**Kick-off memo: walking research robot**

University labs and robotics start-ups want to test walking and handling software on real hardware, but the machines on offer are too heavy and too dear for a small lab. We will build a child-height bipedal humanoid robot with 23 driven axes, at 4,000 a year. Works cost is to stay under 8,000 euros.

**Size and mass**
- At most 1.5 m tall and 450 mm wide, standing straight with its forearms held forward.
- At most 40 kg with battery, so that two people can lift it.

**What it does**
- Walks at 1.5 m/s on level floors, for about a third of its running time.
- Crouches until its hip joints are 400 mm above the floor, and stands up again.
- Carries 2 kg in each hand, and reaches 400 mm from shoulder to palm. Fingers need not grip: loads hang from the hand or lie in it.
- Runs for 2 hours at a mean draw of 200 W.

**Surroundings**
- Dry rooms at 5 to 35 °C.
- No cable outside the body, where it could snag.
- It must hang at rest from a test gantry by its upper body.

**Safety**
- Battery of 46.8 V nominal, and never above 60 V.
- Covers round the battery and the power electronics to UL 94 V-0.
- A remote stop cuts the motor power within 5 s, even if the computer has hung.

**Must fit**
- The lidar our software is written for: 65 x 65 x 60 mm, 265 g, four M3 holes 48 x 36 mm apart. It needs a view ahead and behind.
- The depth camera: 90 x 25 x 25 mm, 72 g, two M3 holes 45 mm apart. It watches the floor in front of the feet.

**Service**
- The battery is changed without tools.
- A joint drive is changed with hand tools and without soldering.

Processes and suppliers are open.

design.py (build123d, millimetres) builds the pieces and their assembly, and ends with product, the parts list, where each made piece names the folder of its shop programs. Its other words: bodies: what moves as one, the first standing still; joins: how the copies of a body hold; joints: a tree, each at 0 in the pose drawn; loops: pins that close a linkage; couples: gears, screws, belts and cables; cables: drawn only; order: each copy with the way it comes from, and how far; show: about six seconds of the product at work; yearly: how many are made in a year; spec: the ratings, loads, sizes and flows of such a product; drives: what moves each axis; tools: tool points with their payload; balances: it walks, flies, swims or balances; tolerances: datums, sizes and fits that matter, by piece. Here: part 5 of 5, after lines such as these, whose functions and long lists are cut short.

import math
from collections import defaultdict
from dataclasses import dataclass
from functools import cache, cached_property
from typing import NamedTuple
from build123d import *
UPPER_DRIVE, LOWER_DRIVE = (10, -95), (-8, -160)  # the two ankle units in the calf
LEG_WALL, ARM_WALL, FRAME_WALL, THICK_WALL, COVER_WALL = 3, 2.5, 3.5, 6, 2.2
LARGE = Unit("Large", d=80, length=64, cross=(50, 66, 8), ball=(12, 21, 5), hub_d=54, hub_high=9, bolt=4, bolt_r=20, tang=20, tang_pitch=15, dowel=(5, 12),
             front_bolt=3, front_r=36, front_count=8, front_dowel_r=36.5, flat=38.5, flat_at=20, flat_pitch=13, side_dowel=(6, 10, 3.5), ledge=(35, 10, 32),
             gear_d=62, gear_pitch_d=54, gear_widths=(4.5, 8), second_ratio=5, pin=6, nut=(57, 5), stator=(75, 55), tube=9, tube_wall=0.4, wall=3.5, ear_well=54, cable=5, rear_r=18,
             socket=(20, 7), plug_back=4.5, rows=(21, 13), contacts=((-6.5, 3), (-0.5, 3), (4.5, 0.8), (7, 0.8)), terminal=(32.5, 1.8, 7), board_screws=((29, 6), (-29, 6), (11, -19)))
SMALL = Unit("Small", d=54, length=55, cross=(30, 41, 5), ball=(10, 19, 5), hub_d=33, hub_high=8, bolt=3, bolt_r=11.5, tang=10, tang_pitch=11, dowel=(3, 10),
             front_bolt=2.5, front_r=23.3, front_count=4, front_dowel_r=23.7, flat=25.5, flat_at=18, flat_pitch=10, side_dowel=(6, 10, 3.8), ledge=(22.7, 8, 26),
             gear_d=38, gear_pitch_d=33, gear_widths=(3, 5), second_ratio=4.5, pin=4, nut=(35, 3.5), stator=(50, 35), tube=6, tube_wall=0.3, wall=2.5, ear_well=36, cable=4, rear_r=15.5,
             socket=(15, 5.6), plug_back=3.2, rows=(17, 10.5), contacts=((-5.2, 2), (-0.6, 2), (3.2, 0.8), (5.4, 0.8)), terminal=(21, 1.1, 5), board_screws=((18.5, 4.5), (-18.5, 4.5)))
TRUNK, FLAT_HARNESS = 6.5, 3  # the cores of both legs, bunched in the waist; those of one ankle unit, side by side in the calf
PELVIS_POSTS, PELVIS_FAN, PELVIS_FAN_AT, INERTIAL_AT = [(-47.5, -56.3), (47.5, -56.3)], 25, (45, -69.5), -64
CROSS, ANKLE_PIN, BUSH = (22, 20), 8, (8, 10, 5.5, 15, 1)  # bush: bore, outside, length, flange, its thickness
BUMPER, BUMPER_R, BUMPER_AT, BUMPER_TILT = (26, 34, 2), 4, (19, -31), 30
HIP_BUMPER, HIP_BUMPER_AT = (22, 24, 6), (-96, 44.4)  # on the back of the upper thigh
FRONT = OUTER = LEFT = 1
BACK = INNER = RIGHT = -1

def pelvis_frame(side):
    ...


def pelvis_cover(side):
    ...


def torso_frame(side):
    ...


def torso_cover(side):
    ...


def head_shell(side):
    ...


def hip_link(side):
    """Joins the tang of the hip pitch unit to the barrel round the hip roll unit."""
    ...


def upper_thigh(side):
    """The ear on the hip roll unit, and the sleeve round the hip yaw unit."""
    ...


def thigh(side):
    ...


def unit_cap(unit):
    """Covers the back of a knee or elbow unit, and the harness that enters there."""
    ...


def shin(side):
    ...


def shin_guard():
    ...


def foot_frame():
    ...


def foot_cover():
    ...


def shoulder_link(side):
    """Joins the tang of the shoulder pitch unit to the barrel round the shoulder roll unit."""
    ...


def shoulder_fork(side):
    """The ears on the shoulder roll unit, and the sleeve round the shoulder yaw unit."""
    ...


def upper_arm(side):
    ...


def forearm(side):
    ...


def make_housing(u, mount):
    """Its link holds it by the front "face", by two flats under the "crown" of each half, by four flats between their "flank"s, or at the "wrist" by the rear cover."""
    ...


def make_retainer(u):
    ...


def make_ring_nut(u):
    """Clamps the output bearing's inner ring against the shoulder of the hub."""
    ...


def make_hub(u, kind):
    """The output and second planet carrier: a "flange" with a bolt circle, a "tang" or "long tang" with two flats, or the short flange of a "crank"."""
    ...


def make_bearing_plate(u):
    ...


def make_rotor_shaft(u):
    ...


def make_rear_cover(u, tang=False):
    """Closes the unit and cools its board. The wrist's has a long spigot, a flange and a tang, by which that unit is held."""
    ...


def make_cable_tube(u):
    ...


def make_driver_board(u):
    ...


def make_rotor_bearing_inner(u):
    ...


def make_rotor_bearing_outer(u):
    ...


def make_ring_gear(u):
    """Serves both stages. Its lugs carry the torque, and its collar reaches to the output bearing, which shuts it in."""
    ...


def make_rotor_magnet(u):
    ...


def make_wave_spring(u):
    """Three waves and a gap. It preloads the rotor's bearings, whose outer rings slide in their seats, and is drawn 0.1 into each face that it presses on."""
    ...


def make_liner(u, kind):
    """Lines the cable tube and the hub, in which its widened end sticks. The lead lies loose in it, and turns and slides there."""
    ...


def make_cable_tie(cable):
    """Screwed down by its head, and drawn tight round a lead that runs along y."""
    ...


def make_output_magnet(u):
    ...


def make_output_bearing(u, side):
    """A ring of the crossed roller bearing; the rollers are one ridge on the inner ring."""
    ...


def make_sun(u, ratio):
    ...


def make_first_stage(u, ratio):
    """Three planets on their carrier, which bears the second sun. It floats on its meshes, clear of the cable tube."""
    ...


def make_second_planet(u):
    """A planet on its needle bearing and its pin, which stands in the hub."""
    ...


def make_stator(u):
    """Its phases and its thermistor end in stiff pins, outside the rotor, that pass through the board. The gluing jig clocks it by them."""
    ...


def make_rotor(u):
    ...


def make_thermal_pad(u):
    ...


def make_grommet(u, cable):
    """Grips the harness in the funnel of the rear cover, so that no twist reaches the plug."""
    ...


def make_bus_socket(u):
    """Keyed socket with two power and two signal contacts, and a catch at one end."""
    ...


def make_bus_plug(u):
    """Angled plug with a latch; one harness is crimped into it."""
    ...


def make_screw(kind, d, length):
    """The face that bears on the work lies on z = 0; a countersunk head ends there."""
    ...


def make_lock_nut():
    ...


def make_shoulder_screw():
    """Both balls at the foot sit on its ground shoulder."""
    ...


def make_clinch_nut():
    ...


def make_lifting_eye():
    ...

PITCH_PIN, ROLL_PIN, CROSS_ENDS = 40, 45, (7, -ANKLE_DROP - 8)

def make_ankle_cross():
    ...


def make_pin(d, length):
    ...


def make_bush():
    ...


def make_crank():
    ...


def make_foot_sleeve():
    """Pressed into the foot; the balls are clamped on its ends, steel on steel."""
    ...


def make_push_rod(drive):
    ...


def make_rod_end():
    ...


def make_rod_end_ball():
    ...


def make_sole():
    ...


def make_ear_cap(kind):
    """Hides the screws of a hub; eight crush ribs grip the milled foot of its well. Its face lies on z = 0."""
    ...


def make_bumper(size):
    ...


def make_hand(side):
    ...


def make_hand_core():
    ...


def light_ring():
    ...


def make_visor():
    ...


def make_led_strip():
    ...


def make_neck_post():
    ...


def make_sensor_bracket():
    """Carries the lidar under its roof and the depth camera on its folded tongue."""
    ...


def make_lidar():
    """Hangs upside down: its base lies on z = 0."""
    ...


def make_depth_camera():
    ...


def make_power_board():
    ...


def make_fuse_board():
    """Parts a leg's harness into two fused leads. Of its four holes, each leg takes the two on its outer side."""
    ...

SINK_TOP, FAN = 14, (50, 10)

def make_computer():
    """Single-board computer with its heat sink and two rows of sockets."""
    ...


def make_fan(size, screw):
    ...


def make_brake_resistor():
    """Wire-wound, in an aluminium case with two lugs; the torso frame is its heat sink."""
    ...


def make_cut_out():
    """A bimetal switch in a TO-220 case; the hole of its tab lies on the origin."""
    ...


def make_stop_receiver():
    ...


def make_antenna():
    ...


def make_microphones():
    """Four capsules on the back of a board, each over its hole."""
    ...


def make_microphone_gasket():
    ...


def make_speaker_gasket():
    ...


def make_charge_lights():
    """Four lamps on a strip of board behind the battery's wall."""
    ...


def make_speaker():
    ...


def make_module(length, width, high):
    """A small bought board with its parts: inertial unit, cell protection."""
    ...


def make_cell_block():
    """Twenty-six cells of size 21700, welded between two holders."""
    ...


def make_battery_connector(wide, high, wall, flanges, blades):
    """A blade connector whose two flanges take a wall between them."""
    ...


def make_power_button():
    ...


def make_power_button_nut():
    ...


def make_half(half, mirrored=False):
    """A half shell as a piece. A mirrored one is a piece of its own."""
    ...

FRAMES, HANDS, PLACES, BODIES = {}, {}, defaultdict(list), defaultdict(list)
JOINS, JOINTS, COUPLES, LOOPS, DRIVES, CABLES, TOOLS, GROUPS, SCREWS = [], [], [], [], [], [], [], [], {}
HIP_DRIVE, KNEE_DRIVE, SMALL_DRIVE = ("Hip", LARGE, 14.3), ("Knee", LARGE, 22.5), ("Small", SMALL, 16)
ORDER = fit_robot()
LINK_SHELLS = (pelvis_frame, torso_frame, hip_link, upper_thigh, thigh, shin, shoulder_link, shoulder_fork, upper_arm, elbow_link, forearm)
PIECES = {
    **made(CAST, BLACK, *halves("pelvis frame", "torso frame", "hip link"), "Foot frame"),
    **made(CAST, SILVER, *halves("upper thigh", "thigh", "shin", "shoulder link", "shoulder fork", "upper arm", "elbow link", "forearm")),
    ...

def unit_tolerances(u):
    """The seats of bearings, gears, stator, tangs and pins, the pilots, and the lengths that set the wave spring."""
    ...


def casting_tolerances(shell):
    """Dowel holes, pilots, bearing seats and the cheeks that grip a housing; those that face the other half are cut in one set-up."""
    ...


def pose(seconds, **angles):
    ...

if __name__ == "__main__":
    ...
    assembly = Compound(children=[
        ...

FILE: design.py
        *[at * make_half(light_ring()) for at in PLACES["Face light ring"]],  # Face light ring
        *[at * make_half(foot_cover()) for at in PLACES["Foot cover"]],  # Foot cover
        *[at * make_half(foot_frame()) for at in PLACES["Foot frame"]],  # Foot frame
        *[at * make_half(forearm(INNER)) for at in PLACES["Forearm inner"]],  # Forearm inner
        *[at * make_half(forearm(OUTER)) for at in PLACES["Forearm outer"]],  # Forearm outer
        *[at * make_half(head_shell(LEFT), mirrored=True) for at in PLACES["Head shell left"]],  # Head shell left
        *[at * make_half(head_shell(RIGHT)) for at in PLACES["Head shell right"]],  # Head shell right
        *[at * make_half(hip_link(BACK), mirrored=True) for at in PLACES["Left hip link back"]],  # Left hip link back
        *[at * make_half(hip_link(BACK)) for at in PLACES["Right hip link back"]],  # Right hip link back
        *[at * make_half(hip_link(FRONT)) for at in PLACES["Left hip link front"]],  # Left hip link front
        *[at * make_half(hip_link(FRONT), mirrored=True) for at in PLACES["Right hip link front"]],  # Right hip link front
        *[at * make_half(unit_cap(LARGE)) for at in PLACES["Knee cap"]],  # Knee cap
        *[at * make_half(pelvis_cover(BACK)) for at in PLACES["Pelvis cover back"]],  # Pelvis cover back
        *[at * make_half(pelvis_cover(FRONT)) for at in PLACES["Pelvis cover front"]],  # Pelvis cover front
        *[at * make_half(pelvis_frame(BACK)) for at in PLACES["Pelvis frame back"]],  # Pelvis frame back
        *[at * make_half(pelvis_frame(FRONT)) for at in PLACES["Pelvis frame front"]],  # Pelvis frame front
        *[at * make_half(shin_guard()) for at in PLACES["Shin guard"]],  # Shin guard
        *[at * make_half(shin(INNER)) for at in PLACES["Left shin inner"]],  # Left shin inner
        *[at * make_half(shin(INNER), mirrored=True) for at in PLACES["Right shin inner"]],  # Right shin inner
        *[at * make_half(shin(OUTER), mirrored=True) for at in PLACES["Left shin outer"]],  # Left shin outer
        *[at * make_half(shin(OUTER)) for at in PLACES["Right shin outer"]],  # Right shin outer
        *[at * make_half(shoulder_fork(BACK), mirrored=True) for at in PLACES["Left shoulder fork back"]],  # Left shoulder fork back
        *[at * make_half(shoulder_fork(BACK)) for at in PLACES["Right shoulder fork back"]],  # Right shoulder fork back
        *[at * make_half(shoulder_fork(FRONT)) for at in PLACES["Left shoulder fork front"]],  # Left shoulder fork front
        *[at * make_half(shoulder_fork(FRONT), mirrored=True) for at in PLACES["Right shoulder fork front"]],  # Right shoulder fork front
        *[at * make_half(shoulder_link(BACK), mirrored=True) for at in PLACES["Left shoulder link back"]],  # Left shoulder link back
        *[at * make_half(shoulder_link(BACK)) for at in PLACES["Right shoulder link back"]],  # Right shoulder link back
        *[at * make_half(shoulder_link(FRONT)) for at in PLACES["Left shoulder link front"]],  # Left shoulder link front
        *[at * make_half(shoulder_link(FRONT), mirrored=True) for at in PLACES["Right shoulder link front"]],  # Right shoulder link front
        *[at * make_half(thigh(INNER)) for at in PLACES["Left thigh inner"]],  # Left thigh inner
        *[at * make_half(thigh(INNER), mirrored=True) for at in PLACES["Right thigh inner"]],  # Right thigh inner
        *[at * make_half(thigh(OUTER), mirrored=True) for at in PLACES["Left thigh outer"]],  # Left thigh outer
        *[at * make_half(thigh(OUTER)) for at in PLACES["Right thigh outer"]],  # Right thigh outer
        *[at * make_half(torso_cover(BACK), mirrored=True) for at in PLACES["Torso cover back"]],  # Torso cover back
        *[at * make_half(torso_cover(FRONT)) for at in PLACES["Torso cover front"]],  # Torso cover front
        *[at * make_half(torso_frame(BACK), mirrored=True) for at in PLACES["Torso frame back"]],  # Torso frame back
        *[at * make_half(torso_frame(FRONT)) for at in PLACES["Torso frame front"]],  # Torso frame front
        *[at * make_half(upper_arm(INNER)) for at in PLACES["Left upper arm inner"]],  # Left upper arm inner
        *[at * make_half(upper_arm(INNER), mirrored=True) for at in PLACES["Right upper arm inner"]],  # Right upper arm inner
        *[at * make_half(upper_arm(OUTER), mirrored=True) for at in PLACES["Left upper arm outer"]],  # Left upper arm outer
        *[at * make_half(upper_arm(OUTER)) for at in PLACES["Right upper arm outer"]],  # Right upper arm outer
        *[at * make_half(upper_thigh(BACK)) for at in PLACES["Upper thigh back"]],  # Upper thigh back
        *[at * make_half(upper_thigh(FRONT)) for at in PLACES["Upper thigh front"]],  # Upper thigh front
        *[at * make_housing(LARGE, "face") for at in PLACES["Large housing"]],  # Large housing
        *[at * make_housing(LARGE, "flank") for at in PLACES["Large flank housing"]],  # Large flank housing
        *[at * make_housing(LARGE, "crown") for at in PLACES["Large crown housing"]],  # Large crown housing
        *[at * make_retainer(LARGE) for at in PLACES["Large bearing retainer"]],  # Large bearing retainer
        *[at * make_bearing_plate(LARGE) for at in PLACES["Large bearing plate"]],  # Large bearing plate
        *[at * make_rotor_shaft(LARGE) for at in PLACES["Large rotor shaft"]],  # Large rotor shaft
        *[at * make_rear_cover(LARGE) for at in PLACES["Large rear cover"]],  # Large rear cover
        *[at * make_cable_tube(LARGE) for at in PLACES["Large cable tube"]],  # Large cable tube
        *[at * make_driver_board(LARGE) for at in PLACES["Large driver board"]],  # Large driver board
        *[at * make_ring_gear(LARGE) for at in PLACES["Large ring gear"]],  # Large ring gear
        *[at * make_second_planet(LARGE) for at in PLACES["Large second planet"]],  # Large second planet
        *[at * make_grommet(LARGE, LARGE.cable) for at in PLACES["Large grommet"]],  # Large grommet
        *[at * make_stator(LARGE) for at in PLACES["Large motor stator"]],  # Large motor stator
        *[at * make_rotor(LARGE) for at in PLACES["Large motor rotor"]],  # Large motor rotor
        *[at * make_thermal_pad(LARGE) for at in PLACES["Large thermal pad"]],  # Large thermal pad
        *[at * make_ring_nut(LARGE) for at in PLACES["Large ring nut"]],  # Large ring nut
        *[at * make_wave_spring(LARGE) for at in PLACES["Large wave washer"]],  # Large wave washer
        *[at * make_bus_socket(LARGE) for at in PLACES["Large bus socket"]],  # Large bus socket
        *[at * make_bus_plug(LARGE) for at in PLACES["Large bus plug"]],  # Large bus plug
        *[at * make_output_magnet(LARGE) for at in PLACES["Large output encoder magnet"]],  # Large output encoder magnet
        *[at * make_rotor_magnet(LARGE) for at in PLACES["Large rotor encoder magnet"]],  # Large rotor encoder magnet
        *[at * make_rotor_bearing_outer(LARGE) for at in PLACES["Large rotor bearing outer ring"]],  # Large rotor bearing outer ring
        *[at * make_rotor_bearing_inner(LARGE) for at in PLACES["Large rotor bearing inner ring"]],  # Large rotor bearing inner ring
        *[at * make_hub(LARGE, "flange") for at in PLACES["Large flange hub"]],  # Large flange hub
        *[at * make_hub(LARGE, "tang") for at in PLACES["Large tang hub"]],  # Large tang hub
        *[at * make_hub(LARGE, "long tang") for at in PLACES["Large long tang hub"]],  # Large long tang hub
        *[at * make_liner(LARGE, "flange") for at in PLACES["Large flange liner"]],  # Large flange liner
        *[at * make_liner(LARGE, "tang") for at in PLACES["Large tang liner"]],  # Large tang liner
        *[at * make_liner(LARGE, "long tang") for at in PLACES["Large long tang liner"]],  # Large long tang liner
        *[at * make_output_bearing(LARGE, OUTER) for at in PLACES["Large output bearing outer ring"]],  # Large output bearing outer ring
        *[at * make_output_bearing(LARGE, INNER) for at in PLACES["Large output bearing inner ring"]],  # Large output bearing inner ring
        *[at * make_housing(SMALL, "face") for at in PLACES["Small housing"]],  # Small housing
        *[at * make_housing(SMALL, "flank") for at in PLACES["Small flank housing"]],  # Small flank housing
        *[at * make_housing(SMALL, "crown") for at in PLACES["Small crown housing"]],  # Small crown housing
        *[at * make_retainer(SMALL) for at in PLACES["Small bearing retainer"]],  # Small bearing retainer
        *[at * make_bearing_plate(SMALL) for at in PLACES["Small bearing plate"]],  # Small bearing plate
        *[at * make_rotor_shaft(SMALL) for at in PLACES["Small rotor shaft"]],  # Small rotor shaft
        *[at * make_rear_cover(SMALL) for at in PLACES["Small rear cover"]],  # Small rear cover
        *[at * make_cable_tube(SMALL) for at in PLACES["Small cable tube"]],  # Small cable tube
        *[at * make_driver_board(SMALL) for at in PLACES["Small driver board"]],  # Small driver board
        *[at * make_ring_gear(SMALL) for at in PLACES["Small ring gear"]],  # Small ring gear
        *[at * make_second_planet(SMALL) for at in PLACES["Small second planet"]],  # Small second planet
        *[at * make_grommet(SMALL, SMALL.cable) for at in PLACES["Small grommet"]],  # Small grommet
        *[at * make_stator(SMALL) for at in PLACES["Small motor stator"]],  # Small motor stator
        *[at * make_rotor(SMALL) for at in PLACES["Small motor rotor"]],  # Small motor rotor
        *[at * make_thermal_pad(SMALL) for at in PLACES["Small thermal pad"]],  # Small thermal pad
        *[at * make_ring_nut(SMALL) for at in PLACES["Small ring nut"]],  # Small ring nut
        *[at * make_wave_spring(SMALL) for at in PLACES["Small wave washer"]],  # Small wave washer
        *[at * make_bus_socket(SMALL) for at in PLACES["Small bus socket"]],  # Small bus socket
        *[at * make_bus_plug(SMALL) for at in PLACES["Small bus plug"]],  # Small bus plug
        *[at * make_output_magnet(SMALL) for at in PLACES["Small output encoder magnet"]],  # Small output encoder magnet
        *[at * make_rotor_magnet(SMALL) for at in PLACES["Small rotor encoder magnet"]],  # Small rotor encoder magnet
        *[at * make_rotor_bearing_outer(SMALL) for at in PLACES["Small rotor bearing outer ring"]],  # Small rotor bearing outer ring
        *[at * make_rotor_bearing_inner(SMALL) for at in PLACES["Small rotor bearing inner ring"]],  # Small rotor bearing inner ring
        *[at * make_hub(SMALL, "flange") for at in PLACES["Small flange hub"]],  # Small flange hub
        *[at * make_hub(SMALL, "tang") for at in PLACES["Small tang hub"]],  # Small tang hub
        *[at * make_hub(SMALL, "crank") for at in PLACES["Small crank hub"]],  # Small crank hub
        *[at * make_liner(SMALL, "flange") for at in PLACES["Small flange liner"]],  # Small flange liner
        *[at * make_liner(SMALL, "tang") for at in PLACES["Small tang liner"]],  # Small tang liner
        *[at * make_output_bearing(SMALL, OUTER) for at in PLACES["Small output bearing outer ring"]],  # Small output bearing outer ring
        *[at * make_output_bearing(SMALL, INNER) for at in PLACES["Small output bearing inner ring"]],  # Small output bearing inner ring
        *[at * make_sun(*HIP_DRIVE[1:]) for at in PLACES["Hip sun gear"]],  # Hip sun gear
        *[at * make_first_stage(*HIP_DRIVE[1:]) for at in PLACES["Hip first planet stage"]],  # Hip first planet stage
        *[at * make_sun(*KNEE_DRIVE[1:]) for at in PLACES["Knee sun gear"]],  # Knee sun gear
        *[at * make_first_stage(*KNEE_DRIVE[1:]) for at in PLACES["Knee first planet stage"]],  # Knee first planet stage
        *[at * make_sun(*SMALL_DRIVE[1:]) for at in PLACES["Small sun gear"]],  # Small sun gear
        *[at * make_first_stage(*SMALL_DRIVE[1:]) for at in PLACES["Small first planet stage"]],  # Small first planet stage
        *[at * make_ear_cap("Hip") for at in PLACES["Hip ear cap"]],  # Hip ear cap
        *[at * make_ear_cap("Knee") for at in PLACES["Knee ear cap"]],  # Knee ear cap
        *[at * make_ear_cap("Arm") for at in PLACES["Arm ear cap"]],  # Arm ear cap
        *[at * make_rear_cover(SMALL, tang=True) for at in PLACES["Wrist rear cover"]],  # Wrist rear cover
        *[at * make_pin(ANKLE_PIN, ROLL_PIN) for at in PLACES["Ankle roll pin"]],  # Ankle roll pin
        *[at * make_pin(ANKLE_PIN, PITCH_PIN) for at in PLACES["Ankle pitch pin"]],  # Ankle pitch pin
        *[at * make_bush() for at in PLACES["Ankle bush"]],  # Ankle bush
        *[at * make_crank() for at in PLACES["Ankle crank"]],  # Ankle crank
        *[at * make_push_rod(UPPER_DRIVE) for at in PLACES["Upper push rod"]],  # Upper push rod
        *[at * make_push_rod(LOWER_DRIVE) for at in PLACES["Lower push rod"]],  # Lower push rod
        *[at * make_bumper(BUMPER) for at in PLACES["Elbow bumper"]],  # Elbow bumper
        *[at * make_bumper(HIP_BUMPER) for at in PLACES["Hip bumper"]],  # Hip bumper
        *[at * make_rotor_bearing_outer(LARGE) for at in PLACES["Fork bearing outer ring"]],  # Fork bearing outer ring
        *[at * make_rotor_bearing_inner(LARGE) for at in PLACES["Fork bearing inner ring"]],  # Fork bearing inner ring
        *[at * make_hand(LEFT) for at in PLACES["Left hand"]],  # Left hand
        *[at * make_hand(RIGHT) for at in PLACES["Right hand"]],  # Right hand
        *[at * make_cell_block() for at in PLACES["Battery cells"]],  # Battery cells
        *[at * make_module(120, 71.4, 5) for at in PLACES["Battery protection board"]],  # Battery protection board
        *[at * make_battery_connector(23.6, 10, COVER_WALL + 0.3, (1.5, 4), Mode.SUBTRACT) for at in PLACES["Battery plug"]],  # Battery plug
        *[at * make_battery_connector(29.6, 16, FRAME_WALL + 0.3, (4, 1.6), Mode.ADD) for at in PLACES["Battery socket"]],  # Battery socket
        *[at * make_visor() for at in PLACES["Visor window"]],  # Visor window
        *[at * make_module(22, 16, 4) for at in PLACES["Inertial unit"]],  # Inertial unit
        *[at * make_microphones() for at in PLACES["Microphone array"]],  # Microphone array
        *[at * make_microphone_gasket() for at in PLACES["Microphone gasket"]],  # Microphone gasket
        *[at * make_fan(FAN[0], 3) for at in PLACES["Computer fan"]],  # Computer fan
        *[at * make_fan(PELVIS_FAN, 2.5) for at in PLACES["Pelvis fan"]],  # Pelvis fan
        *[at * make_brake_resistor() for at in PLACES["Brake resistor"]],  # Brake resistor
        *[at * make_cut_out() for at in PLACES["Brake cut-out"]],  # Brake cut-out
        *[at * make_stop_receiver() for at in PLACES["Stop receiver"]],  # Stop receiver
        *[at * make_antenna() for at in PLACES["Stop antenna"]],  # Stop antenna
        *[at * make_charge_lights() for at in PLACES["Charge lights"]],  # Charge lights
        *[at * make_grommet(LARGE, TRUNK) for at in PLACES["Trunk grommet"]],  # Trunk grommet
        *[at * make_cable_tie(SMALL.cable) for at in PLACES["Cable tie 4"]],  # Cable tie 4
        *[at * make_cable_tie(LARGE.cable) for at in PLACES["Cable tie 5"]],  # Cable tie 5
        *[at * make_cable_tie(TRUNK) for at in PLACES["Cable tie 6.5"]],  # Cable tie 6.5
        *[at * make_housing(SMALL, "wrist") for at in PLACES["Wrist housing"]],  # Wrist housing
        *[at * make_foot_sleeve() for at in PLACES["Foot sleeve"]],  # Foot sleeve
        *[at * make_shoulder_screw() for at in PLACES["Shoulder screw"]],  # Shoulder screw
        *[at * make_rod_end() for at in PLACES["Rod end"]],  # Rod end
        *[at * make_rod_end_ball() for at in PLACES["Rod end ball"]],  # Rod end ball
        *[at * make_sole() for at in PLACES["Sole"]],  # Sole
        *[at * make_ankle_cross() for at in PLACES["Ankle cross"]],  # Ankle cross
        *[at * make_lock_nut() for at in PLACES["Lock nut"]],  # Lock nut
        *[at * make_hand_core() for at in PLACES["Hand core"]],  # Hand core
        *[at * make_power_board() for at in PLACES["Power board"]],  # Power board
        *[at * make_fuse_board() for at in PLACES["Fuse board"]],  # Fuse board
        *[at * make_computer() for at in PLACES["Computer"]],  # Computer
        *[at * make_speaker() for at in PLACES["Speaker"]],  # Speaker
        *[at * make_speaker_gasket() for at in PLACES["Speaker gasket"]],  # Speaker gasket
        *[at * make_neck_post() for at in PLACES["Neck post"]],  # Neck post
        *[at * make_power_button() for at in PLACES["Power button"]],  # Power button
        *[at * make_power_button_nut() for at in PLACES["Power button nut"]],  # Power button nut
        *[at * make_led_strip() for at in PLACES["LED strip"]],  # LED strip
        *[at * make_sensor_bracket() for at in PLACES["Sensor bracket"]],  # Sensor bracket
        *[at * make_clinch_nut() for at in PLACES["Clinch nut"]],  # Clinch nut
        *[at * make_depth_camera() for at in PLACES["Depth camera"]],  # Depth camera
        *[at * make_lidar() for at in PLACES["Lidar"]],  # Lidar
        *[at * make_lifting_eye() for at in PLACES["Lifting eye"]],  # Lifting eye
        *[at * make_screw("Button", 2.5, 6) for at in PLACES["Button screw M2.5x6"]],  # Button screw M2.5x6
        *[at * make_screw("Button", 3, 8) for at in PLACES["Button screw M3x8"]],  # Button screw M3x8
        *[at * make_screw("Button", 6, 16) for at in PLACES["Button screw M6x16"]],  # Button screw M6x16
        *[at * make_screw("Cap", 2.5, 16) for at in PLACES["Cap screw M2.5x16"]],  # Cap screw M2.5x16
        *[at * make_screw("Cap", 4, 45) for at in PLACES["Cap screw M4x45"]],  # Cap screw M4x45
        *[at * make_screw("Countersunk", 2, 8) for at in PLACES["Countersunk screw M2x8"]],  # Countersunk screw M2x8
        *[at * make_screw("Cap", 3, 10) for at in PLACES["Cap screw M3x10"]],  # Cap screw M3x10
        *[at * make_screw("Cap", 3, 16) for at in PLACES["Cap screw M3x16"]],  # Cap screw M3x16
        *[at * make_screw("Cap", 3, 20) for at in PLACES["Cap screw M3x20"]],  # Cap screw M3x20
        *[at * make_screw("Cap", 3, 25) for at in PLACES["Cap screw M3x25"]],  # Cap screw M3x25
        *[at * make_screw("Cap", 3, 35) for at in PLACES["Cap screw M3x35"]],  # Cap screw M3x35
        *[at * make_screw("Cap", 3, 40) for at in PLACES["Cap screw M3x40"]],  # Cap screw M3x40
        *[at * make_screw("Cap", 3, 6) for at in PLACES["Cap screw M3x6"]],  # Cap screw M3x6
        *[at * make_screw("Cap", 3, 8) for at in PLACES["Cap screw M3x8"]],  # Cap screw M3x8
        *[at * make_screw("Cap", 4, 12) for at in PLACES["Cap screw M4x12"]],  # Cap screw M4x12
        *[at * make_screw("Cap", 4, 25) for at in PLACES["Cap screw M4x25"]],  # Cap screw M4x25
        *[at * make_screw("Cap", 4, 30) for at in PLACES["Cap screw M4x30"]],  # Cap screw M4x30
        *[at * make_screw("Cap", 4, 55) for at in PLACES["Cap screw M4x55"]],  # Cap screw M4x55
        *[at * make_screw("Cap", 4, 60) for at in PLACES["Cap screw M4x60"]],  # Cap screw M4x60
        *[at * make_screw("Countersunk", 2.5, 10) for at in PLACES["Countersunk screw M2.5x10"]],  # Countersunk screw M2.5x10
        *[at * make_screw("Countersunk", 2, 5) for at in PLACES["Countersunk screw M2x5"]],  # Countersunk screw M2x5
        *[at * make_screw("Countersunk", 3, 8) for at in PLACES["Countersunk screw M3x8"]],  # Countersunk screw M3x8
        *[at * make_screw("Countersunk", 3, 10) for at in PLACES["Countersunk screw M3x10"]],  # Countersunk screw M3x10
        *[at * make_screw("Countersunk", 3, 12) for at in PLACES["Countersunk screw M3x12"]],  # Countersunk screw M3x12
        *[at * make_screw("Countersunk", 4, 12) for at in PLACES["Countersunk screw M4x12"]],  # Countersunk screw M4x12
        *[at * make_screw("Tapping", 2.9, 13) for at in PLACES["Tapping screw 2.9x13"]],  # Tapping screw 2.9x13
        *[at * make_screw("Tapping", 2.9, 19) for at in PLACES["Tapping screw 2.9x19"]],  # Tapping screw 2.9x19
        *[at * make_screw("Tapping", 2.9, 9.5) for at in PLACES["Tapping screw 2.9x9.5"]],  # Tapping screw 2.9x9.5
        *[at * make_pin(3, 10) for at in PLACES["Dowel pin 3x10"]],  # Dowel pin 3x10
        *[at * make_pin(3, 26) for at in PLACES["Dowel pin 3x26"]],  # Dowel pin 3x26
        *[at * make_pin(4, 10) for at in PLACES["Dowel pin 4x10"]],  # Dowel pin 4x10
        *[at * make_pin(4, 12) for at in PLACES["Dowel pin 4x12"]],  # Dowel pin 4x12
        *[at * make_pin(5, 12) for at in PLACES["Dowel pin 5x12"]],  # Dowel pin 5x12
        *[at * make_pin(5, 32) for at in PLACES["Dowel pin 5x32"]],  # Dowel pin 5x32
        *[at * make_pin(6, 10) for at in PLACES["Dowel pin 6x10"]],  # Dowel pin 6x10
        *[at * make_pin(6, 16) for at in PLACES["Dowel pin 6x16"]],  # Dowel pin 6x16
    ])

product = {
    "name": "Bipedal humanoid robot, 23 axes",
    "yearly": 4000,
    "pieces": PIECES,
    "bodies": dict(BODIES),
    "joins": JOINS,
    "joints": JOINTS,  # the ranges are the controller's and have no stops; limbs can meet each other and the torso within them
    "loops": LOOPS,
    "couples": COUPLES,
    "drives": DRIVES,
    "tools": TOOLS,
    "balances": True,
    "tolerances": {**unit_tolerances(LARGE), **unit_tolerances(SMALL), **{name: sizes for shell in LINK_SHELLS for name, sizes in casting_tolerances(shell).items()}},
    # Battery rail: 13S pack, 46.8 V (54.6 V full), 60 A at the peak, precharged and switched by the pack's protection board, by the blade socket and two leads of 6 mm2 to the power board.
    #   The socket's signal contacts take the pack's RS-485 pair to the computer, and its standby 5 V and stop loop to the stop receiver.
    # Motor rail: the battery rail, in four fused harnesses with an RS-485 pair each: waist with left leg, and right leg (40 A and 2.5 mm2 each, down to the fuse board in the shin); each arm (20 A, 1.5 mm2).
    #   The fuse board gives each ankle unit a lead of its own (15 A, 1.5 mm2), so that no plug of 20 A lies behind a larger fuse. The fuses are blades for 58 V, in holders.
    #   The computer shares out the current, and each driver keeps to its share: 60 A in all, 35 A a leg, 15 A an ankle unit, and 15 A an arm (20 A for 2 s, one drive at its peak torque and speed).
    #   Every motor, its thermistor and its two encoders are on their unit's own driver board. Each unit has a socket in and a socket out; a lead of its own runs through its cable tube to the next:
    #   waist, hip pitch, hip roll, hip yaw, knee, fuse board; shoulder pitch, roll and yaw, elbow, wrist. It is threaded, pinned and tested with the unit on the bench.
    #   A lead is four loose PTFE cores in a braid (power cores 2.4 across in the legs, 1.9 in arms and ankles), which bend and twist singly and lie flat in gaps; drawn as one cable
    #   Only the rear cover's grommet grips it in the unit. It turns and slides in the liner, and is tied again beyond a service loop, with the joint in the middle of its range.
    #   The trunk through the waist is the unbroken cores of both legs, and thin pairs for the pelvis's inertial unit and fan. The bus pairs leave at the power board for the computer.
    # Braking: from 58 V down to 56.7 V the power board switches the brake resistor across the battery rail (26 A, 1.5 kW), for 0.1 s at a time at most, also when the pack is off.
    #   If its transistor shorts, a fuse of 10 A opens; if the resistor's seat passes 90 C, the cut-out beside it opens the pack's stop loop.
    # 12 V rail: converter on the power board, 4 A, to the computer and its fan, and from there to lidar, camera, LED strip, speaker, microphones, inertial unit and pelvis fan (39 W in all).
    # Stop: the button is on the remote control. There are no brakes, so it stops in two stages: the receiver's halt line has the computer crouch and damp the drives, and 3 s later
    #   the receiver's relay opens the pack's stop loop, which cuts all rails without the computer; the pack's button cuts them at once.
    #   A lost link only raises the halt line: the robot stands and crouches under power. The relay then opens only if the computer's watchdog pulse has stopped too. A driver whose bus falls silent damps its joint.
    #   One whose supply fails shorts its motor's windings: a capacitor on the board holds the three lower transistors on, so that the joint gives way slowly.
    "cables": CABLES,
    "order": ORDER,
    "show": [
        pose(1.0, left_hip_pitch=-62, left_knee=105, left_ankle_pitch=-30, left_shoulder_pitch=35, right_shoulder_pitch=-50, right_elbow=-15, waist_yaw=12),
        pose(0.7),
        pose(1.0, right_hip_pitch=-62, right_knee=105, right_ankle_pitch=-30, right_shoulder_pitch=35, right_elbow=45, left_shoulder_pitch=-50, left_elbow=-15, waist_yaw=-15),
        pose(0.8, right_hip_pitch=-35, right_hip_roll=28, right_hip_yaw=30, right_knee=55, right_ankle_pitch=10, right_ankle_roll=-10, left_shoulder_roll=70, right_shoulder_roll=70, left_elbow=70, right_elbow=70),
        pose(0.7),
        pose(0.8, left_hip_pitch=-35, left_hip_roll=28, left_hip_yaw=30, left_knee=55, left_ankle_pitch=10, left_ankle_roll=-10, left_shoulder_roll=70, left_shoulder_yaw=40, left_wrist_roll=60,
             right_shoulder_pitch=-95, right_shoulder_roll=30, right_shoulder_yaw=30, right_wrist_roll=-40),
        pose(0.7, waist_yaw=25, right_shoulder_pitch=-95, right_shoulder_roll=30, right_shoulder_yaw=-20, right_wrist_roll=-40),
        pose(0.8),
    ],
    "spec": {"grams": 35000, "volts": 46.8, "watts": 200, "run_hours": 2},
}
